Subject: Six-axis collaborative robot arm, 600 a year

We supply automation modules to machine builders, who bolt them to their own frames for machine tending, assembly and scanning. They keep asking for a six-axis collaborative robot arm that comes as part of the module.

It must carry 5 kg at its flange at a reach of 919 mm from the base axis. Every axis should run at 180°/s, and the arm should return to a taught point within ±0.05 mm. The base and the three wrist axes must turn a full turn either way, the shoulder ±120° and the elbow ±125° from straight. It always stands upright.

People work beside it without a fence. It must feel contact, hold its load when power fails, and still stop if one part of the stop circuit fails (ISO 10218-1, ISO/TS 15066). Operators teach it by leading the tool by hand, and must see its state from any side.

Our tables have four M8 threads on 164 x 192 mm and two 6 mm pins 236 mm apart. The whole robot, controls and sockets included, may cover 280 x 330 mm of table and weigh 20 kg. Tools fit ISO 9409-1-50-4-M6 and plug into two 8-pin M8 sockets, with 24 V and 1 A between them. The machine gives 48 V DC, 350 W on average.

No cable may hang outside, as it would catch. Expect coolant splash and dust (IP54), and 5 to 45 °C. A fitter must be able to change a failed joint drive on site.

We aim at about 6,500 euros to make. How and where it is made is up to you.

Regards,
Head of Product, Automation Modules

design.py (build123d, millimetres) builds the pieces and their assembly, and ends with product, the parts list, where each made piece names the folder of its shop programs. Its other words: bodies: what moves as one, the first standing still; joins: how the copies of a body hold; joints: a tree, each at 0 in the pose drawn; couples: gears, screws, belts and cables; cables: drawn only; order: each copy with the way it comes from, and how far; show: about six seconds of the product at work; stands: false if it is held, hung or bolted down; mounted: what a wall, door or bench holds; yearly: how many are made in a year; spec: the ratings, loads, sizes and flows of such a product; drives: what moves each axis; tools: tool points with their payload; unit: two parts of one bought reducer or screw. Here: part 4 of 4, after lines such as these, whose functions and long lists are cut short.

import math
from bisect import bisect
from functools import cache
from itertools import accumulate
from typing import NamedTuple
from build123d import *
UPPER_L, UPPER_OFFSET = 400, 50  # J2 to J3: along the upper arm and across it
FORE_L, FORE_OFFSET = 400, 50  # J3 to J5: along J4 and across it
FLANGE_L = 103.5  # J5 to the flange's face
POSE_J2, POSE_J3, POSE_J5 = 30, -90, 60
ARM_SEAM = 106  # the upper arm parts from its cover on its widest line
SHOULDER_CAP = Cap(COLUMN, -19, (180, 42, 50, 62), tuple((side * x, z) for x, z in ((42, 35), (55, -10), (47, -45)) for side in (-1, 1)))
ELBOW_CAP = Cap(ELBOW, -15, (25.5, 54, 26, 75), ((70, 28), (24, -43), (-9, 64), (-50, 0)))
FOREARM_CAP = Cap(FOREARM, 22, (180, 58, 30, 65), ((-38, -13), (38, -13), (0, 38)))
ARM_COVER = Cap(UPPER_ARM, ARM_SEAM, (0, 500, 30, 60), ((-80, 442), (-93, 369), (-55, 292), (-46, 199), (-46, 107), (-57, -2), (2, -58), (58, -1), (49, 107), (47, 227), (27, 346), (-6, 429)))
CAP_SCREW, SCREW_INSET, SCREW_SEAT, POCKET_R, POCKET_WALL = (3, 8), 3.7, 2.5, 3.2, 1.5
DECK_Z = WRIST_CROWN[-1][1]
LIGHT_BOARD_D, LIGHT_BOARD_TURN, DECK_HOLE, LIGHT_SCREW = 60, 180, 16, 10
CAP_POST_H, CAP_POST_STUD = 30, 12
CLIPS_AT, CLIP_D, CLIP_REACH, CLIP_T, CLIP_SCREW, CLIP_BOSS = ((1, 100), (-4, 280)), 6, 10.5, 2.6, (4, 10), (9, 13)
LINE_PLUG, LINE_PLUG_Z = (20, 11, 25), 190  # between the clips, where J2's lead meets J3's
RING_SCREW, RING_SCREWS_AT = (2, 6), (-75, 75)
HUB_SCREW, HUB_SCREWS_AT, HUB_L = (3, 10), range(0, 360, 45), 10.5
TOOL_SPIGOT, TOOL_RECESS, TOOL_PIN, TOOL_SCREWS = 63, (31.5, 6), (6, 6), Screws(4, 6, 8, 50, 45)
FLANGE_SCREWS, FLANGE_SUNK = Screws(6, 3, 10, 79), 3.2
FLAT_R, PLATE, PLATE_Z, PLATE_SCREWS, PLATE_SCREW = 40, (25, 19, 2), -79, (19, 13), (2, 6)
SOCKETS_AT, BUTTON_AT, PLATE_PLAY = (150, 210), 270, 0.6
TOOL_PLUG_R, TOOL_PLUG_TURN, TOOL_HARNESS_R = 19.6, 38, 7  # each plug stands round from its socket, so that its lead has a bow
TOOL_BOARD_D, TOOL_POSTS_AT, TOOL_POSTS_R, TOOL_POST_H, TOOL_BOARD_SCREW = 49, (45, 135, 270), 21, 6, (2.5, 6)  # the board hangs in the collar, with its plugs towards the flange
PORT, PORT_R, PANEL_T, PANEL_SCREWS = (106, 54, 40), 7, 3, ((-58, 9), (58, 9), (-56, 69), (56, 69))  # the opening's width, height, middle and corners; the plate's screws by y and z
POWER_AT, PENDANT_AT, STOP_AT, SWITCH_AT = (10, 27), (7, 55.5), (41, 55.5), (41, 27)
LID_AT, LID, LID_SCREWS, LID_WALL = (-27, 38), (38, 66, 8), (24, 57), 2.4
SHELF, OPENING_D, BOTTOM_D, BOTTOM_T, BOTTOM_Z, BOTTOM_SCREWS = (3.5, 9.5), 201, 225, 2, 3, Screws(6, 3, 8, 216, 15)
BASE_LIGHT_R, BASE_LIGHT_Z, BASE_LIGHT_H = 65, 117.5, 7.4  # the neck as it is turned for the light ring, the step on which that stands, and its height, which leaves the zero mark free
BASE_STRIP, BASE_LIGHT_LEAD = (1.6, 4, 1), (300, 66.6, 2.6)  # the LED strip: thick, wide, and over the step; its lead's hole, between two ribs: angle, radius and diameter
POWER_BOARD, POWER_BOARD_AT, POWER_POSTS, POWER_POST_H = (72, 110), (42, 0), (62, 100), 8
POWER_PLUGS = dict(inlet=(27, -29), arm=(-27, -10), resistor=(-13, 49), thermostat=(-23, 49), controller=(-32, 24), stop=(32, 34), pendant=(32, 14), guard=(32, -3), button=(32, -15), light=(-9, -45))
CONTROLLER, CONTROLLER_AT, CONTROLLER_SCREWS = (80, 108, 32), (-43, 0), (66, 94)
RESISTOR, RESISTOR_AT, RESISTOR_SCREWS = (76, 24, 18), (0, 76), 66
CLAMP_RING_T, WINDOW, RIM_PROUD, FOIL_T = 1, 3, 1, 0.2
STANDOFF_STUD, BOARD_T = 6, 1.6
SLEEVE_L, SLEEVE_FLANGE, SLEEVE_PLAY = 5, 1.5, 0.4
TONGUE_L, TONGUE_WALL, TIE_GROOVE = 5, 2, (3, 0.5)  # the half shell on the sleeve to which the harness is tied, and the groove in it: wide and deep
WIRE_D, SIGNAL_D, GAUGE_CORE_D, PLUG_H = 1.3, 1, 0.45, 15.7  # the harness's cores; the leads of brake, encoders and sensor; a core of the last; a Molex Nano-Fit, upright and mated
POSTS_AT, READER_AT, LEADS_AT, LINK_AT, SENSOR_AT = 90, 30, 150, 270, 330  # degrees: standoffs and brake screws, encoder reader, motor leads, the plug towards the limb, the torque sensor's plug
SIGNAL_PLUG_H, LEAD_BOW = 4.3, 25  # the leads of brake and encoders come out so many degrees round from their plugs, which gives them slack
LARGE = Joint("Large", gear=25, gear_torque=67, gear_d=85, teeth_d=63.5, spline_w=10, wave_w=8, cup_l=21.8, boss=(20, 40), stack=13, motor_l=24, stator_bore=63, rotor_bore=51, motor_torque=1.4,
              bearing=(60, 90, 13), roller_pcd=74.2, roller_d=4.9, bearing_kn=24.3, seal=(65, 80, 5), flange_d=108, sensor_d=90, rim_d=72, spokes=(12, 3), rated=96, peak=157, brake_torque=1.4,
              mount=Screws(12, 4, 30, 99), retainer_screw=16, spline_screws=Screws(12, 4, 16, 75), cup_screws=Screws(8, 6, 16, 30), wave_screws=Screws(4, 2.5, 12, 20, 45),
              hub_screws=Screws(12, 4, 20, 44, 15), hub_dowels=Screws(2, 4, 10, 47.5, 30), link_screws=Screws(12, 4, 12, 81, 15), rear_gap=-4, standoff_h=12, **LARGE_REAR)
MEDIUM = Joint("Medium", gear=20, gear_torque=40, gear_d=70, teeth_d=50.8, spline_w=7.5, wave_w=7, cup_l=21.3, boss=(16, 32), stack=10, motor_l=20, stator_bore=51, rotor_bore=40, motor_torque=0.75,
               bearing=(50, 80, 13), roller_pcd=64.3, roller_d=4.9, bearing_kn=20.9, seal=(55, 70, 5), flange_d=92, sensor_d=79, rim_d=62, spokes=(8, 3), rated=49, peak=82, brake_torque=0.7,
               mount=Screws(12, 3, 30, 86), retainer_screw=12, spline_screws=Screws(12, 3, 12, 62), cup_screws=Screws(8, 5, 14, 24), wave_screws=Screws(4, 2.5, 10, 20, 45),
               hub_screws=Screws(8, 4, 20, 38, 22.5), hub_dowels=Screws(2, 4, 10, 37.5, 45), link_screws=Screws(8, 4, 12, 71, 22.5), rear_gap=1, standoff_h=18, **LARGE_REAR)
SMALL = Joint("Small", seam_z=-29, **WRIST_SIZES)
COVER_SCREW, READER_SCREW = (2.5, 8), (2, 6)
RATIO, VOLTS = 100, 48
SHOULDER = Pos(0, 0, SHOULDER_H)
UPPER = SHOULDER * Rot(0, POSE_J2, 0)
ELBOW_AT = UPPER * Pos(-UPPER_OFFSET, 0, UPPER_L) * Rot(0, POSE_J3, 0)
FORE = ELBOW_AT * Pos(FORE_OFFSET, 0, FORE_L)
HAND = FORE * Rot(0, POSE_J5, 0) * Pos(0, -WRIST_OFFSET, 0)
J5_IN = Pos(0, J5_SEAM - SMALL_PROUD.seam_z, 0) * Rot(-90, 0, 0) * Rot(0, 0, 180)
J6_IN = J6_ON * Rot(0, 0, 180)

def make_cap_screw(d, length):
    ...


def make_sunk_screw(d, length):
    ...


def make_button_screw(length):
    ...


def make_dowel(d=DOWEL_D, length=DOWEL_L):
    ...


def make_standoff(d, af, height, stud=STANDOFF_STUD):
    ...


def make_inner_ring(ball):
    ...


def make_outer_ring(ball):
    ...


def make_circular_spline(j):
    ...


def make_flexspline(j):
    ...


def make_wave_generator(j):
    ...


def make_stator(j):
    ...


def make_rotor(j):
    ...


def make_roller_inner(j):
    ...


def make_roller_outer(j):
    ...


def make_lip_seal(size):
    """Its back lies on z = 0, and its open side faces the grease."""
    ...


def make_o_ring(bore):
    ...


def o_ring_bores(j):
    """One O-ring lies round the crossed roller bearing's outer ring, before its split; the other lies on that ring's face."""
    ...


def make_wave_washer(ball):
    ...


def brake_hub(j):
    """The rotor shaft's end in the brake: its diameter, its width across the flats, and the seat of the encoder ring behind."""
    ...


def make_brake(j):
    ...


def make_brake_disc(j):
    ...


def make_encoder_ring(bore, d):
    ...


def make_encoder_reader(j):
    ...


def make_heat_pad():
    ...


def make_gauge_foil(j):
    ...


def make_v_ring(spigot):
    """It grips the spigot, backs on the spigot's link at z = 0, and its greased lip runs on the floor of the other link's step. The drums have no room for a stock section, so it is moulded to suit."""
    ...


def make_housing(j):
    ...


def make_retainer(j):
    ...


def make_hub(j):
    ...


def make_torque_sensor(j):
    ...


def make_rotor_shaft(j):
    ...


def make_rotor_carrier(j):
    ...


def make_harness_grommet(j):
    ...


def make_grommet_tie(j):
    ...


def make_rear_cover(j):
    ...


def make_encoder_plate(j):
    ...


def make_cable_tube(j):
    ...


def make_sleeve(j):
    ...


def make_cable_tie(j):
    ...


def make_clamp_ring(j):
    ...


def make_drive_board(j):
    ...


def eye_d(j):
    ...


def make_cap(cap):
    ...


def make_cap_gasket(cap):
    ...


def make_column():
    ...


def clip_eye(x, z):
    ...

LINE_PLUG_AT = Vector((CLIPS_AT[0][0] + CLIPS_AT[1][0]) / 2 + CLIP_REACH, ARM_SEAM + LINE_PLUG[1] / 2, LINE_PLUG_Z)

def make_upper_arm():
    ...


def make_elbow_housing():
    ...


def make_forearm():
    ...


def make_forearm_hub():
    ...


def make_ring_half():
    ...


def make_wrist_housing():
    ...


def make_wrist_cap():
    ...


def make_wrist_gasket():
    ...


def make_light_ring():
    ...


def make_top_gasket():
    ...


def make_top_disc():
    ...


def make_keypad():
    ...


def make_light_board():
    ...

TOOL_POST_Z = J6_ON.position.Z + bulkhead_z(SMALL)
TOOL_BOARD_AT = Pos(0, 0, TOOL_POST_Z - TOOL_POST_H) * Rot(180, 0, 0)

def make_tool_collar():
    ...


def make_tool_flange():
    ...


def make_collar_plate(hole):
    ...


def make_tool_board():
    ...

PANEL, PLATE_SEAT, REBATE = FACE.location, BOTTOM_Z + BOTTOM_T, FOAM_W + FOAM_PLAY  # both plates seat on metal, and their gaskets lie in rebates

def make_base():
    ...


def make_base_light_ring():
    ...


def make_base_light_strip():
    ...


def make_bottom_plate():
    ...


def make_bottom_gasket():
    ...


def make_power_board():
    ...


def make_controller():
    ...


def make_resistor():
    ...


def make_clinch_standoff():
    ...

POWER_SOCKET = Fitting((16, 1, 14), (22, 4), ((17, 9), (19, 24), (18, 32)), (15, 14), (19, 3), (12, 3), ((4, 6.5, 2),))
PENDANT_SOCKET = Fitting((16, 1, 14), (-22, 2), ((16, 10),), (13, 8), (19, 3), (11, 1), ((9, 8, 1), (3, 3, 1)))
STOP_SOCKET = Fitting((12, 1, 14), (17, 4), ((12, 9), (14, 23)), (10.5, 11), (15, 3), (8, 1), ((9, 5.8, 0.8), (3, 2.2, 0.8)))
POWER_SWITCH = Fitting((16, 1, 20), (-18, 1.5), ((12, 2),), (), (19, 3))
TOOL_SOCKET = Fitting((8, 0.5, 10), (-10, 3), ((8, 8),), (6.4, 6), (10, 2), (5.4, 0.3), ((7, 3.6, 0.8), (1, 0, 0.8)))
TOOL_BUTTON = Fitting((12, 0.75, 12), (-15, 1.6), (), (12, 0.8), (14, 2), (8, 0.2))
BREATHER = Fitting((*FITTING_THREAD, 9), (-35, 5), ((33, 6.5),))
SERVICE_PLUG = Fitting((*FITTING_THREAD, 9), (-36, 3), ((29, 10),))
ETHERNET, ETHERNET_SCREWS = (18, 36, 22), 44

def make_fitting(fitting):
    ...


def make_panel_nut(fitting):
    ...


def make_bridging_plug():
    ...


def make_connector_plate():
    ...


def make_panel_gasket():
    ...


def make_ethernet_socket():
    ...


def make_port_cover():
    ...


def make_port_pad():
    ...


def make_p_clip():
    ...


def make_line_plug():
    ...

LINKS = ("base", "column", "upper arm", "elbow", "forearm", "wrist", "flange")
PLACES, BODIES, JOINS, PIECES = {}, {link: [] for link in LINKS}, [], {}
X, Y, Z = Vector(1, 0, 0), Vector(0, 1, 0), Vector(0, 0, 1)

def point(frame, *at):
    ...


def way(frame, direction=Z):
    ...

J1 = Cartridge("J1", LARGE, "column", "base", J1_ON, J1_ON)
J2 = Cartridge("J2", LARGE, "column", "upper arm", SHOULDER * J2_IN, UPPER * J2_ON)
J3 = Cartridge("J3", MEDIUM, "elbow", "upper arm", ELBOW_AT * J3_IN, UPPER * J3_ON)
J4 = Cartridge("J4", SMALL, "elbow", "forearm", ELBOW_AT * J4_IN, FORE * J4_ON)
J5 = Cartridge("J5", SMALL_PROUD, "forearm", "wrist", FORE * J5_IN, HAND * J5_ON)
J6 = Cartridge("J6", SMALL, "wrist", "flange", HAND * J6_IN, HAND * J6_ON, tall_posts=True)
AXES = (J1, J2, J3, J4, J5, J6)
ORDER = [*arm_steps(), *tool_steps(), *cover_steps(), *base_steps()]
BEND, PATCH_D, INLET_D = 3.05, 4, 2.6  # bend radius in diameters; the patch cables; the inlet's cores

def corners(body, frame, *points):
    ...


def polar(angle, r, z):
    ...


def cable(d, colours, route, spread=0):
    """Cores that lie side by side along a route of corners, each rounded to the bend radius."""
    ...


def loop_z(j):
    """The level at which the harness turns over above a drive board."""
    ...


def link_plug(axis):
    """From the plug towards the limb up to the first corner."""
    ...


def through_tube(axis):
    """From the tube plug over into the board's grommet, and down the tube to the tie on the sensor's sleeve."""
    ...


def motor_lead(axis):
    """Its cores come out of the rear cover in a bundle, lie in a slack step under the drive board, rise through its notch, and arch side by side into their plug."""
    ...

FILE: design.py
def joint_leads(axis):
    """Of the motor, the brake, the encoders and the torque sensor. That of the sensor (3.3 V, ground, data) goes under both of the harness's ties, and lies in its middle, where the twist doesn't stretch it."""
    j, held = axis.j, lambda *points: corners(axis.holder, axis.seat, *points)
    bowed = lambda name, r, z: held(*[polar(j.plugs[name][0] - LEAD_BOW, out, z) for out in (r, j.board[0] / 2 - 1)], polar(*j.plugs[name], z), polar(*j.plugs[name], j.board_z))
    low, high, foil_r = j.face_z + RIM_PROUD - SLEEVE_FLANGE - TONGUE_L - 2, j.top_z + SIGNAL_PLUG_H + 6, j.rim_d / 2 - WINDOW - 1.5
    gauges = corners(axis.driven, axis.output, polar(SENSOR_AT, foil_r, j.face_z + RIM_PROUD - FOIL_T), polar(SENSOR_AT, eye_d(j) / 2 - 2, low), (0, 0, low), (0, 0, j.face_z))
    return [*motor_lead(axis), *cable(SIGNAL_D, ["yellow"], bowed("brake", j.brake[0] / 2 - 0.3, j.brake_z - 2.5)), *cable(SIGNAL_D, ["grey"], bowed("encoder", j.encoder_d / 2 + 6.3, j.brake_z + 3)),
            *cable(GAUGE_CORE_D, ("red", "black", "white"), gauges + held((0, 0, j.top_z), (0, 0, high), *[polar(*j.plugs["sensor"], z) for z in (high, j.top_z)]))]


def power_plug(name, z):
    """From a height down into a plug of the power board."""
    return corners("base", Pos(*POWER_BOARD_AT) * Pos(*POWER_PLUGS[name]), (0, 0, z), (0, 0, BOTTOM_Z + POWER_POST_H + BOARD_T))


TOOL_BOARD_Z = TOOL_BOARD_AT.position.Z - BOARD_T


def harness():
    clipped, (near, far) = [clip_eye(x, z + side * 9) for x, z in CLIPS_AT for side in (-1, 1)], ([LINE_PLUG_AT + Z * side * (LINE_PLUG[2] / 2 + by) for by in (10, 0)] for side in (-1, 1))
    over = ARM_SEAM + 11  # clear of the link screws' heads
    shoulder_y, forearm_y, wrist_z = link_plug(J2)[-1][1].Y, J5_IN.position.Y + loop_z(SMALL), J6_IN.position.Z + loop_z(SMALL)
    heavy = [power_plug("arm", 46)[::-1] + corners("base", Pos(), (-70, -10, 46), (-70, 0, 70), (0, 0, 70)) + through_tube(J1)[::-1],
             link_plug(J1) + corners("column", SHOULDER, (0, -30, -85), (0, shoulder_y, -32)) + link_plug(J2)[::-1],
             through_tube(J2) + corners("upper arm", UPPER, (0, over, 0), (-18, over, 35), (11, over, 65), *clipped[:2], *near),
             through_tube(J3) + corners("upper arm", UPPER, (-UPPER_OFFSET, over, UPPER_L), (-45, over, 345), (6, over, 320), *clipped[:1:-1], *far)]
    upper, lower = TOOL_POST_Z - 2, TOOL_BOARD_Z - 4.7  # round the tool board's edge
    light = [link_plug(J3) + corners("elbow", ELBOW_AT, (34, -35, 50), (FORE_OFFSET, -15, 58), (FORE_OFFSET, SMALL.plugs["link"][1], 58)) + link_plug(J4)[:1],
             through_tube(J4) + corners("forearm", FORE, (0, 0, -185), (22, 0, -150), (-22, 0, -105), (0, 0, -70), (0, 42, -30), (0, forearm_y, -30)) + link_plug(J5)[::-1],
             through_tube(J5) + corners("wrist", HAND, (0, 52, 0), (14, 34, 12), (0, 34, 30), (0, 34, wrist_z)) + link_plug(J6)[::-1]]
    tool = through_tube(J6) + corners("flange", HAND, (0, 0, upper), (31, 0, upper), (31, 0, lower), (TOOL_HARNESS_R, 0, lower))
    last = cable(WIRE_D, ("orange", "blue", "black", "blue"), tool, (WIRE_D + SIGNAL_D) / 2)  # its four cores lie round the sensor's lead
    return [core for colours, routes in ((LARGE.cores, heavy), (SMALL.cores, light)) for route in routes for core in cable(WIRE_D, colours, route)] + last


def wrist_leads():
    over, z = loop_z(SMALL) + 3.5, TOOL_BOARD_Z - 1.5
    light = corners("wrist", J6.seat, *[polar(*SMALL.plugs["light"], z) for z in (SMALL.top_z, over)], (0, 0, over)) + corners("wrist", HAND, (0, 0, DECK_Z))
    bowed = lambda angle, size: corners("flange", HAND, *[polar(angle + turn, r, z) for turn, r in ((0, FLAT_R + PLATE[2] - size.thread[2]), (0, 26.6), (TOOL_PLUG_TURN, 30), (TOOL_PLUG_TURN, TOOL_PLUG_R))])
    return cable(1.5, ["grey"], light) + [core for angle, size, d in (*[(angle, TOOL_SOCKET, 2) for angle in SOCKETS_AT], (BUTTON_AT, TOOL_BUTTON, 1.2)) for core in cable(d, ["grey"], bowed(angle, size))]

def base_leads():
    inside = lambda *points: corners("base", Pos(), *points)
    behind = lambda size, at: corners("base", PANEL, (*at, PANEL_T - size.thread[2]), (*at, -34))
    looped = lambda name, y, z: inside((30, y, z), (30, POWER_PLUGS[name][1], z)) + power_plug(name, z)
    computer = lambda y, z: inside(*[(CONTROLLER_AT[0] + CONTROLLER[0] / 2 - 7, y, level) for level in (z, PLATE_SEAT + CONTROLLER[2])])
    network = lambda out, back, z: inside((70, out, z), (-58, out, z), (-58, back, z)) + computer(back, z)
    port = lambda up: corners("base", PANEL, *[(LID_AT[0], PORT[2] + up * ETHERNET[1] / 4, depth) for depth in (-ETHERNET[2], -34)])
    resistor = lambda name: power_plug(name, 40)[::-1] + inside(*[(POWER_BOARD_AT[0] + POWER_PLUGS[name][0], RESISTOR_AT[1], z) for z in (40, PLATE_SEAT + RESISTOR[2])])
    angle, r, _ = BASE_LIGHT_LEAD
    light = inside(polar(angle, r, BASE_LIGHT_Z + BASE_STRIP[2]), polar(angle, r, 72), (-30, -57.7, 72), (-30, -45, 72)) + power_plug("light", 72)
    return [*cable(INLET_D, ("black", "red"), behind(POWER_SOCKET, POWER_AT) + inside((88, -8, 46)) + looped("inlet", -8, 46)), *cable(2, ["white"] * 2, resistor("resistor")), *cable(1.5, ["blue"], resistor("thermostat")),
            *cable(3.5, ["grey"], behind(PENDANT_SOCKET, PENDANT_AT) + looped("pendant", -14, PENDANT_AT[1])), *cable(3, ["yellow"], behind(STOP_SOCKET, STOP_AT) + looped("stop", 58, STOP_AT[1])),
            *cable(3, ["yellow"], behind(STOP_SOCKET, STOP_AT) + inside((88, 28, 60)) + looped("guard", 28, 60)),
            *cable(2, ["black"], behind(POWER_SWITCH, SWITCH_AT) + inside((88, 44, 40)) + looped("button", 44, 40)), *cable(4, ["grey"], power_plug("controller", 50)[::-1] + inside((-22, 24, 50), (-22, 24, PLATE_SEAT + CONTROLLER[2]))),
            *cable(PATCH_D, ["green"], port(-1) + network(-70, -42, 52)), *cable(PATCH_D, ["green"], port(1) + network(-54, -26, 62)), *cable(PATCH_D, ["green"], behind(PENDANT_SOCKET, PENDANT_AT) + network(18, 46, 66)),
            *cable(1.5, ["grey"], light)]


CABLES = [*harness(), *[core for axis in AXES for core in joint_leads(axis)], *wrist_leads(), *base_leads()]

if __name__ == "__main__":
    assembly = Compound(children=[
        PLACES["Base"][0] * make_base(),  # Base-1
        PLACES["Base light strip"][0] * make_base_light_strip(),  # Base light strip-1
        PLACES["Base light ring"][0] * make_base_light_ring(),  # Base light ring-1
        PLACES["Column"][0] * make_column(),  # Column-1
        PLACES["Elbow housing"][0] * make_elbow_housing(),  # Elbow housing-1
        PLACES["Forearm"][0] * make_forearm(),  # Forearm-1
        PLACES["Wrist housing"][0] * make_wrist_housing(),  # Wrist housing-1
        PLACES["Upper arm"][0] * make_upper_arm(),  # Upper arm-1
        *[at * make_sunk_screw(*COVER_SCREW) for at in PLACES["Rear cover screw, thread lock"]],  # Rear cover screw, thread lock
        *[at * make_dowel() for at in PLACES["Sensor dowel"]],  # Sensor dowel
        *[at * make_dowel() for at in PLACES["Housing dowel"]],  # Housing dowel
        *[at * make_heat_pad() for at in PLACES["Bridge thermal pad"]],  # Bridge thermal pad
        *[at * make_cap_screw(*READER_SCREW) for at in PLACES["Encoder reader screw, thread lock"]],  # Encoder reader screw, thread lock
        *[at * make_standoff(SMALL.posts.d, SMALL.post_af, CAP_POST_H, CAP_POST_STUD) for at in PLACES["Wrist cap standoff"]],  # Wrist cap standoff
        *[at * make_ring_half() for at in PLACES["Ring half"]],  # Ring half
        PLACES["Forearm hub"][0] * make_forearm_hub(),  # Forearm hub-1
        *[at * make_sunk_screw(*HUB_SCREW) for at in PLACES["Forearm screw, thread lock"]],  # Forearm screw, thread lock
        *[at * make_sunk_screw(*RING_SCREW) for at in PLACES["Ring screw, thread lock"]],  # Ring screw, thread lock
        PLACES["Tool collar"][0] * make_tool_collar(),  # Tool collar-1
        PLACES["Flange dowel"][0] * make_dowel(),  # Flange dowel-1
        *[at * make_collar_plate(TOOL_SOCKET.thread[0]) for at in PLACES["Socket plate"]],  # Socket plate
        *[at * make_fitting(TOOL_SOCKET) for at in PLACES["Tool socket"]],  # Tool socket
        *[at * make_panel_nut(TOOL_SOCKET) for at in PLACES["Tool socket nut"]],  # Tool socket nut
        *[at * make_sunk_screw(*PLATE_SCREW) for at in PLACES["Plate screw, thread lock"]],  # Plate screw, thread lock
        PLACES["Button plate"][0] * make_collar_plate(TOOL_BUTTON.thread[0]),  # Button plate-1
        PLACES["Guiding button"][0] * make_fitting(TOOL_BUTTON),  # Guiding button-1
        PLACES["Guiding button nut"][0] * make_panel_nut(TOOL_BUTTON),  # Guiding button nut-1
        PLACES["Tool flange"][0] * make_tool_flange(),  # Tool flange-1
        *[at * make_standoff(TOOL_BOARD_SCREW[0], SMALL.post_af, TOOL_POST_H) for at in PLACES["Tool board standoff"]],  # Tool board standoff
        PLACES["Tool board"][0] * make_tool_board(),  # Tool board-1
        *[at * make_cap_screw(*TOOL_BOARD_SCREW) for at in PLACES["Tool board screw, thread lock"]],  # Tool board screw, thread lock
        *[at * make_cap_screw(*FLANGE_SCREWS[1:3]) for at in PLACES["Flange screw, thread lock"]],  # Flange screw, thread lock
        *[at * make_p_clip() for at in PLACES["Cable clip"]],  # Cable clip
        PLACES["In-line plug"][0] * make_line_plug(),  # In-line plug-1
        PLACES["Wrist cap"][0] * make_wrist_cap(),  # Wrist cap-1
        PLACES["Light ring"][0] * make_light_ring(),  # Light ring-1
        PLACES["Top disc"][0] * make_top_disc(),  # Top disc-1
        PLACES["Top disc gasket"][0] * make_top_gasket(),  # Top disc gasket-1
        PLACES["Keypad"][0] * make_keypad(),  # Keypad-1
        *[at * make_cap_screw(*CLIP_SCREW) for at in PLACES["Clip screw, locking patch"]],  # Clip screw, locking patch
        PLACES["Upper arm cover gasket"][0] * make_cap_gasket(ARM_COVER),  # Upper arm cover gasket-1
        PLACES["Upper arm cover"][0] * make_cap(ARM_COVER),  # Upper arm cover-1
        *[at * make_cap_screw(*CAP_SCREW) for at in PLACES["Cap screw, locking patch"]],  # Cap screw, locking patch
        PLACES["Shoulder cap gasket"][0] * make_cap_gasket(SHOULDER_CAP),  # Shoulder cap gasket-1
        PLACES["Shoulder cap"][0] * make_cap(SHOULDER_CAP),  # Shoulder cap-1
        PLACES["Elbow cap gasket"][0] * make_cap_gasket(ELBOW_CAP),  # Elbow cap gasket-1
        PLACES["Elbow cap"][0] * make_cap(ELBOW_CAP),  # Elbow cap-1
        PLACES["Forearm cap gasket"][0] * make_cap_gasket(FOREARM_CAP),  # Forearm cap gasket-1
        PLACES["Forearm cap"][0] * make_cap(FOREARM_CAP),  # Forearm cap-1
        PLACES["Wrist cap gasket"][0] * make_wrist_gasket(),  # Wrist cap gasket-1
        PLACES["Light board"][0] * make_light_board(),  # Light board-1
        *[at * make_cap_screw(SMALL.posts.d, LIGHT_SCREW) for at in PLACES["Light board screw, locking patch"]],  # Light board screw, locking patch
        PLACES["Bottom plate"][0] * make_bottom_plate(),  # Bottom plate-1
        *[at * make_clinch_standoff() for at in PLACES["Clinch standoff"]],  # Clinch standoff
        PLACES["Power board"][0] * make_power_board(),  # Power board-1
        *[at * make_cap_screw(3, 8) for at in PLACES["Power board screw"]],  # Power board screw
        PLACES["Controller"][0] * make_controller(),  # Controller-1
        PLACES["Braking resistor"][0] * make_resistor(),  # Braking resistor-1
        *[at * make_button_screw(BOTTOM_SCREWS.length) for at in PLACES["Bottom screw, thread lock"]],  # Bottom screw, thread lock
        PLACES["Bottom gasket"][0] * make_bottom_gasket(),  # Bottom gasket-1
        PLACES["Connector plate"][0] * make_connector_plate(),  # Connector plate-1
        PLACES["Power socket"][0] * make_fitting(POWER_SOCKET),  # Power socket-1
        PLACES["Power socket nut"][0] * make_panel_nut(POWER_SOCKET),  # Power socket nut-1
        PLACES["Pendant socket"][0] * make_fitting(PENDANT_SOCKET),  # Pendant socket-1
        PLACES["Pendant socket nut"][0] * make_panel_nut(PENDANT_SOCKET),  # Pendant socket nut-1
        PLACES["Stop box socket"][0] * make_fitting(STOP_SOCKET),  # Stop box socket-1
        PLACES["Stop box socket nut"][0] * make_panel_nut(STOP_SOCKET),  # Stop box socket nut-1
        PLACES["Power button"][0] * make_fitting(POWER_SWITCH),  # Power button-1
        PLACES["Power button nut"][0] * make_panel_nut(POWER_SWITCH),  # Power button nut-1
        PLACES["Port cover"][0] * make_port_cover(),  # Port cover-1
        PLACES["Port pad"][0] * make_port_pad(),  # Port pad-1
        PLACES["Bridging plug"][0] * make_bridging_plug(),  # Bridging plug-1
        PLACES["Ethernet socket"][0] * make_ethernet_socket(),  # Ethernet socket-1
        *[at * make_sunk_screw(3, 8) for at in PLACES["Panel screw, thread lock"]],  # Panel screw, thread lock
        *[at * make_cap_screw(2.5, 8) for at in PLACES["Port cover screw, locking patch"]],  # Port cover screw, locking patch
        PLACES["Breather"][0] * make_fitting(BREATHER),  # Breather-1
        PLACES["Service plug"][0] * make_fitting(SERVICE_PLUG),  # Service plug-1
        PLACES["Connector plate gasket"][0] * make_panel_gasket(),  # Connector plate gasket-1
        *[at * make_housing(LARGE) for at in PLACES["Large joint housing"]],  # Large joint housing
        *[at * make_stator(LARGE) for at in PLACES["Large motor stator"]],  # Large motor stator
        *[at * make_circular_spline(LARGE) for at in PLACES["Large circular spline"]],  # Large circular spline
        *[at * make_cap_screw(*LARGE.spline_screws[1:3]) for at in PLACES["Large spline screw, thread lock"]],  # Large spline screw, thread lock
        *[at * make_rotor_shaft(LARGE) for at in PLACES["Large rotor shaft"]],  # Large rotor shaft
        *[at * make_rotor_carrier(LARGE) for at in PLACES["Large rotor carrier"]],  # Large rotor carrier
        *[at * make_rotor(LARGE) for at in PLACES["Large motor rotor"]],  # Large motor rotor
        *[at * make_inner_ring(LARGE.front_ball) for at in PLACES["Large front bearing inner ring"]],  # Large front bearing inner ring
        *[at * make_outer_ring(LARGE.front_ball) for at in PLACES["Large front bearing outer ring"]],  # Large front bearing outer ring
        *[at * make_inner_ring(LARGE.rear_ball) for at in PLACES["Large rear bearing inner ring"]],  # Large rear bearing inner ring
        *[at * make_outer_ring(LARGE.rear_ball) for at in PLACES["Large rear bearing outer ring"]],  # Large rear bearing outer ring
        *[at * make_rear_cover(LARGE) for at in PLACES["Large rear cover"]],  # Large rear cover
        *[at * make_wave_washer(LARGE.rear_ball) for at in PLACES["Large wave washer"]],  # Large wave washer
        *[at * make_lip_seal(LARGE.tube_seal) for at in PLACES["Large tube seal"]],  # Large tube seal
        *[at * make_wave_generator(LARGE) for at in PLACES["Large wave generator"]],  # Large wave generator
        *[at * make_cap_screw(*LARGE.wave_screws[1:3]) for at in PLACES["Large wave generator screw, thread lock"]],  # Large wave generator screw, thread lock
        *[at * make_hub(LARGE) for at in PLACES["Large output hub"]],  # Large output hub
        *[at * make_dowel(*LARGE.hub_dowels[1:3]) for at in PLACES["Large hub dowel"]],  # Large hub dowel
        *[at * make_flexspline(LARGE) for at in PLACES["Large flexspline"]],  # Large flexspline
        *[at * make_cable_tube(LARGE) for at in PLACES["Large cable tube"]],  # Large cable tube
        *[at * make_roller_inner(LARGE) for at in PLACES["Large crossed roller inner ring"]],  # Large crossed roller inner ring
        *[at * make_roller_outer(LARGE) for at in PLACES["Large crossed roller outer ring"]],  # Large crossed roller outer ring
        *[at * make_clamp_ring(LARGE) for at in PLACES["Large clamp ring"]],  # Large clamp ring
        *[at * make_cap_screw(*LARGE.cup_screws[1:3]) for at in PLACES["Large flexspline screw, thread lock"]],  # Large flexspline screw, thread lock
        *[at * make_retainer(LARGE) for at in PLACES["Large bearing retainer"]],  # Large bearing retainer
        *[at * make_lip_seal(LARGE.seal) for at in PLACES["Large lip seal"]],  # Large lip seal
        *[at * make_o_ring(o_ring_bores(LARGE)[0]) for at in PLACES["Large housing O-ring"]],  # Large housing O-ring
        *[at * make_o_ring(o_ring_bores(LARGE)[1]) for at in PLACES["Large retainer O-ring"]],  # Large retainer O-ring
        *[at * make_torque_sensor(LARGE) for at in PLACES["Large torque sensor"]],  # Large torque sensor
        *[at * make_cap_screw(LARGE.mount.d, LARGE.retainer_screw) for at in PLACES["Large retainer screw, thread lock"]],  # Large retainer screw, thread lock
        *[at * make_cap_screw(*LARGE.hub_screws[1:3]) for at in PLACES["Large hub screw, thread lock"]],  # Large hub screw, thread lock
        *[at * make_gauge_foil(LARGE) for at in PLACES["Large strain gauge foil"]],  # Large strain gauge foil
        *[at * make_harness_grommet(LARGE) for at in PLACES["Large harness grommet"]],  # Large harness grommet
        *[at * make_brake(LARGE) for at in PLACES["Large brake"]],  # Large brake
        *[at * make_brake_disc(LARGE) for at in PLACES["Large brake disc"]],  # Large brake disc
        *[at * make_cap_screw(*LARGE.brake_screws[1:3]) for at in PLACES["Large brake screw, thread lock"]],  # Large brake screw, thread lock
        *[at * make_encoder_ring(brake_hub(LARGE)[2], LARGE.encoder_d) for at in PLACES["Large motor encoder ring"]],  # Large motor encoder ring
        *[at * make_encoder_ring(LARGE.ring_seat, LARGE.encoder_d) for at in PLACES["Large output encoder ring"]],  # Large output encoder ring
        *[at * make_inner_ring(LARGE.tube_ball) for at in PLACES["Large tube bearing inner ring"]],  # Large tube bearing inner ring
        *[at * make_outer_ring(LARGE.tube_ball) for at in PLACES["Large tube bearing outer ring"]],  # Large tube bearing outer ring
        *[at * make_encoder_plate(LARGE) for at in PLACES["Large encoder plate"]],  # Large encoder plate
        *[at * make_encoder_reader(LARGE) for at in PLACES["Large encoder reader"]],  # Large encoder reader
        *[at * make_drive_board(LARGE) for at in PLACES["Large drive board"]],  # Large drive board
        *[at * make_sleeve(LARGE) for at in PLACES["Large cable sleeve"]],  # Large cable sleeve
        *[at * make_cable_tie(LARGE) for at in PLACES["Large harness tie"]],  # Large harness tie
        *[at * make_grommet_tie(LARGE) for at in PLACES["Large grommet tie"]],  # Large grommet tie
        *[at * make_standoff(LARGE.posts.d, LARGE.post_af, LARGE.standoff_h) for at in PLACES["Large board standoff"]],  # Large board standoff
        *[at * make_cap_screw(*LARGE.posts[1:3]) for at in PLACES["Large board screw, thread lock"]],  # Large board screw, thread lock
        *[at * make_cap_screw(*LARGE.mount[1:3]) for at in PLACES["Large mounting screw, thread lock"]],  # Large mounting screw, thread lock
        *[at * make_v_ring(LARGE.flange_d) for at in PLACES["Large V-ring"]],  # Large V-ring
        *[at * make_cap_screw(*LARGE.link_screws[1:3]) for at in PLACES["Large link screw, thread lock"]],  # Large link screw, thread lock
        PLACES["Medium joint housing"][0] * make_housing(MEDIUM),  # Medium joint housing-1
        PLACES["Medium motor stator"][0] * make_stator(MEDIUM),  # Medium motor stator-1
        PLACES["Medium circular spline"][0] * make_circular_spline(MEDIUM),  # Medium circular spline-1
        *[at * make_cap_screw(*MEDIUM.spline_screws[1:3]) for at in PLACES["Medium spline screw, thread lock"]],  # Medium spline screw, thread lock
        PLACES["Medium rotor shaft"][0] * make_rotor_shaft(MEDIUM),  # Medium rotor shaft-1
        PLACES["Medium rotor carrier"][0] * make_rotor_carrier(MEDIUM),  # Medium rotor carrier-1
        PLACES["Medium motor rotor"][0] * make_rotor(MEDIUM),  # Medium motor rotor-1
        PLACES["Medium rear cover"][0] * make_rear_cover(MEDIUM),  # Medium rear cover-1
        PLACES["Medium wave generator"][0] * make_wave_generator(MEDIUM),  # Medium wave generator-1
        *[at * make_cap_screw(*MEDIUM.wave_screws[1:3]) for at in PLACES["Medium wave generator screw, thread lock"]],  # Medium wave generator screw, thread lock
        PLACES["Medium output hub"][0] * make_hub(MEDIUM),  # Medium output hub-1
        *[at * make_dowel(*MEDIUM.hub_dowels[1:3]) for at in PLACES["Medium hub dowel"]],  # Medium hub dowel
        PLACES["Medium flexspline"][0] * make_flexspline(MEDIUM),  # Medium flexspline-1
        PLACES["Medium cable tube"][0] * make_cable_tube(MEDIUM),  # Medium cable tube-1
        PLACES["Medium crossed roller inner ring"][0] * make_roller_inner(MEDIUM),  # Medium crossed roller inner ring-1
        PLACES["Medium crossed roller outer ring"][0] * make_roller_outer(MEDIUM),  # Medium crossed roller outer ring-1
        PLACES["Medium clamp ring"][0] * make_clamp_ring(MEDIUM),  # Medium clamp ring-1
        *[at * make_cap_screw(*MEDIUM.cup_screws[1:3]) for at in PLACES["Medium flexspline screw, thread lock"]],  # Medium flexspline screw, thread lock
        PLACES["Medium bearing retainer"][0] * make_retainer(MEDIUM),  # Medium bearing retainer-1
        PLACES["Medium lip seal"][0] * make_lip_seal(MEDIUM.seal),  # Medium lip seal-1
        PLACES["Medium housing O-ring"][0] * make_o_ring(o_ring_bores(MEDIUM)[0]),  # Medium housing O-ring-1
        PLACES["Medium retainer O-ring"][0] * make_o_ring(o_ring_bores(MEDIUM)[1]),  # Medium retainer O-ring-1
        PLACES["Medium torque sensor"][0] * make_torque_sensor(MEDIUM),  # Medium torque sensor-1
        *[at * make_cap_screw(MEDIUM.mount.d, MEDIUM.retainer_screw) for at in PLACES["Medium retainer screw, thread lock"]],  # Medium retainer screw, thread lock
        *[at * make_cap_screw(*MEDIUM.hub_screws[1:3]) for at in PLACES["Medium hub screw, thread lock"]],  # Medium hub screw, thread lock
        PLACES["Medium strain gauge foil"][0] * make_gauge_foil(MEDIUM),  # Medium strain gauge foil-1
        PLACES["Medium brake"][0] * make_brake(MEDIUM),  # Medium brake-1
        PLACES["Medium brake disc"][0] * make_brake_disc(MEDIUM),  # Medium brake disc-1
        *[at * make_cap_screw(*MEDIUM.brake_screws[1:3]) for at in PLACES["Medium brake screw, thread lock"]],  # Medium brake screw, thread lock
        *[at * make_standoff(MEDIUM.posts.d, MEDIUM.post_af, MEDIUM.standoff_h) for at in PLACES["Medium board standoff"]],  # Medium board standoff
        *[at * make_cap_screw(*MEDIUM.mount[1:3]) for at in PLACES["Medium mounting screw, thread lock"]],  # Medium mounting screw, thread lock
        PLACES["Medium V-ring"][0] * make_v_ring(MEDIUM.flange_d),  # Medium V-ring-1
        *[at * make_cap_screw(*MEDIUM.link_screws[1:3]) for at in PLACES["Medium link screw, thread lock"]],  # Medium link screw, thread lock
        *[at * make_housing(SMALL) for at in PLACES["Small joint housing"]],  # Small joint housing
        *[at * make_stator(SMALL) for at in PLACES["Small motor stator"]],  # Small motor stator
        *[at * make_circular_spline(SMALL) for at in PLACES["Small circular spline"]],  # Small circular spline
        *[at * make_cap_screw(*SMALL.spline_screws[1:3]) for at in PLACES["Small spline screw, thread lock"]],  # Small spline screw, thread lock
        *[at * make_rotor_shaft(SMALL) for at in PLACES["Small rotor shaft"]],  # Small rotor shaft
        *[at * make_rotor(SMALL) for at in PLACES["Small motor rotor"]],  # Small motor rotor
        *[at * make_inner_ring(SMALL.front_ball) for at in PLACES["Small front bearing inner ring"]],  # Small front bearing inner ring
        *[at * make_outer_ring(SMALL.front_ball) for at in PLACES["Small front bearing outer ring"]],  # Small front bearing outer ring
        *[at * make_inner_ring(SMALL.rear_ball) for at in PLACES["Small rear bearing inner ring"]],  # Small rear bearing inner ring
        *[at * make_outer_ring(SMALL.rear_ball) for at in PLACES["Small rear bearing outer ring"]],  # Small rear bearing outer ring
        *[at * make_rear_cover(SMALL) for at in PLACES["Small rear cover"]],  # Small rear cover
        *[at * make_wave_washer(SMALL.rear_ball) for at in PLACES["Small wave washer"]],  # Small wave washer
        *[at * make_lip_seal(SMALL.tube_seal) for at in PLACES["Small tube seal"]],  # Small tube seal
        *[at * make_wave_generator(SMALL) for at in PLACES["Small wave generator"]],  # Small wave generator
        *[at * make_cap_screw(*SMALL.wave_screws[1:3]) for at in PLACES["Small wave generator screw, thread lock"]],  # Small wave generator screw, thread lock
        *[at * make_hub(SMALL) for at in PLACES["Small output hub"]],  # Small output hub
        *[at * make_dowel(*SMALL.hub_dowels[1:3]) for at in PLACES["Small hub dowel"]],  # Small hub dowel
        *[at * make_flexspline(SMALL) for at in PLACES["Small flexspline"]],  # Small flexspline
        *[at * make_cable_tube(SMALL) for at in PLACES["Small cable tube"]],  # Small cable tube
        *[at * make_roller_inner(SMALL) for at in PLACES["Small crossed roller inner ring"]],  # Small crossed roller inner ring
        *[at * make_roller_outer(SMALL) for at in PLACES["Small crossed roller outer ring"]],  # Small crossed roller outer ring
        *[at * make_clamp_ring(SMALL) for at in PLACES["Small clamp ring"]],  # Small clamp ring
        *[at * make_cap_screw(*SMALL.cup_screws[1:3]) for at in PLACES["Small flexspline screw, thread lock"]],  # Small flexspline screw, thread lock
        *[at * make_retainer(SMALL) for at in PLACES["Small bearing retainer"]],  # Small bearing retainer
        *[at * make_lip_seal(SMALL.seal) for at in PLACES["Small lip seal"]],  # Small lip seal
        *[at * make_o_ring(o_ring_bores(SMALL)[0]) for at in PLACES["Small housing O-ring"]],  # Small housing O-ring
        *[at * make_o_ring(o_ring_bores(SMALL)[1]) for at in PLACES["Small retainer O-ring"]],  # Small retainer O-ring
        *[at * make_torque_sensor(SMALL) for at in PLACES["Small torque sensor"]],  # Small torque sensor
        *[at * make_cap_screw(SMALL.mount.d, SMALL.retainer_screw) for at in PLACES["Small retainer screw, thread lock"]],  # Small retainer screw, thread lock
        *[at * make_cap_screw(*SMALL.hub_screws[1:3]) for at in PLACES["Small hub screw, thread lock"]],  # Small hub screw, thread lock
        *[at * make_gauge_foil(SMALL) for at in PLACES["Small strain gauge foil"]],  # Small strain gauge foil
        *[at * make_harness_grommet(SMALL) for at in PLACES["Small harness grommet"]],  # Small harness grommet
        *[at * make_brake(SMALL) for at in PLACES["Small brake"]],  # Small brake
        *[at * make_brake_disc(SMALL) for at in PLACES["Small brake disc"]],  # Small brake disc
        *[at * make_cap_screw(*SMALL.brake_screws[1:3]) for at in PLACES["Small brake screw, thread lock"]],  # Small brake screw, thread lock
        *[at * make_encoder_ring(brake_hub(SMALL)[2], SMALL.encoder_d) for at in PLACES["Small motor encoder ring"]],  # Small motor encoder ring
        *[at * make_encoder_ring(SMALL.ring_seat, SMALL.encoder_d) for at in PLACES["Small output encoder ring"]],  # Small output encoder ring
        *[at * make_inner_ring(SMALL.tube_ball) for at in PLACES["Small tube bearing inner ring"]],  # Small tube bearing inner ring
        *[at * make_outer_ring(SMALL.tube_ball) for at in PLACES["Small tube bearing outer ring"]],  # Small tube bearing outer ring
        *[at * make_encoder_plate(SMALL) for at in PLACES["Small encoder plate"]],  # Small encoder plate
        *[at * make_encoder_reader(SMALL) for at in PLACES["Small encoder reader"]],  # Small encoder reader
        *[at * make_drive_board(SMALL) for at in PLACES["Small drive board"]],  # Small drive board
        *[at * make_sleeve(SMALL) for at in PLACES["Small cable sleeve"]],  # Small cable sleeve
        *[at * make_cable_tie(SMALL) for at in PLACES["Small harness tie"]],  # Small harness tie
        *[at * make_grommet_tie(SMALL) for at in PLACES["Small grommet tie"]],  # Small grommet tie
        *[at * make_standoff(SMALL.posts.d, SMALL.post_af, SMALL.standoff_h) for at in PLACES["Small board standoff"]],  # Small board standoff
        *[at * make_cap_screw(*SMALL.posts[1:3]) for at in PLACES["Small board screw, thread lock"]],  # Small board screw, thread lock
        *[at * make_cap_screw(*SMALL.mount[1:3]) for at in PLACES["Small mounting screw, thread lock"]],  # Small mounting screw, thread lock
        *[at * make_v_ring(SMALL.flange_d) for at in PLACES["Small V-ring"]],  # Small V-ring
        *[at * make_cap_screw(*SMALL.link_screws[1:3]) for at in PLACES["Small link screw, thread lock"]],  # Small link screw, thread lock
    ])

product = {
    "name": "Six-axis collaborative robot arm",
    "yearly": 600,
    "pieces": PIECES,
    "bodies": BODIES,
    "joins": JOINS,
    # No axis has a hard stop: the controller keeps the ranges, and with them the harness's twist. J2's and J3's count from the arm standing straight up, less the pose.
    "joints": [*[{"name": axis.name, "type": "hinge", "on": on, "moves": moves, "at": point(axis.seat), "axis": turn, "range": list(span)} for axis, on, moves, turn, span in zip(
                   AXES, LINKS, LINKS[1:], (way(J1.seat), list(Y), list(Y), way(FORE), list(Y), way(HAND, -Z)),
                   ((-360, 360), (-135 - POSE_J2, 135 - POSE_J2), (-170 - POSE_J3, 140 - POSE_J3), (-360, 360), (-360, 360), (-360, 360)))],
               *[{"name": f"{axis.name} motor", "type": "hinge", "on": axis.holder, "moves": f"{axis.name} rotor", "at": point(axis.seat), "axis": way(axis.seat, -Z)} for axis in AXES]],
    "couples": [{"follows": f"{axis.name} motor", "drive": axis.name, "ratio": -RATIO, "between": axis.wave + axis.cup, "unit": True} for axis in AXES],
    # Rated: the motor's torque, less the tube seal's drag, through the gear at 70 %, or the gear's limit for its mean torque (108, 49 and 14 N m) if that is less.
    # Peak: the gear's limit for starting and stopping; in the wrist, what the motor gives at 5.6 A.
    # Each brake holds at least twice what weight and payload send back through its gear, and slips before the gear's momentary limit.
    # Every motor is wound to give its rated torque up to 180 degrees a second
    "drives": [{"joint": axis.name, "by": axis.stator + axis.rotor, "rated": axis.j.rated, "peak": axis.j.peak, "speed": 180, "brake": True} for axis in AXES],
    "tools": [{"on": "Tool flange-1", "at": point(HAND, 0, 0, -FLANGE_L), "payload_kg": 5}],
    "cables": CABLES,
    "order": ORDER,
    "show": [{"light": True, "seconds": 0.3},
             {"move": {"J1": 60, "J2": -55, "J3": 5, "J5": 50}, "seconds": 1},
             {"move": {"J2": -105, "J3": 35, "J5": 70, "J6": 90}, "seconds": 1},
             {"move": {"J1": -10, "J2": 32, "J3": -10, "J4": 80, "J5": 10, "J6": -60}, "seconds": 1.5},
             {"move": {"J1": -70, "J2": -65, "J3": -10, "J4": 0, "J5": 75, "J6": 60}, "seconds": 1.3},
             {"move": {"J1": 0, "J2": 0, "J3": 0, "J4": 0, "J5": 0, "J6": 0}, "seconds": 1.1}],
    "stands": False,
    "mounted": ["Base-1"],
    "spec": {"grams": 19200, "volts": 48, "watts": 350, "ip": 54, "mates": [["Tool flange-1", f"PCD {TOOL_SCREWS.pcd}"]]},
}
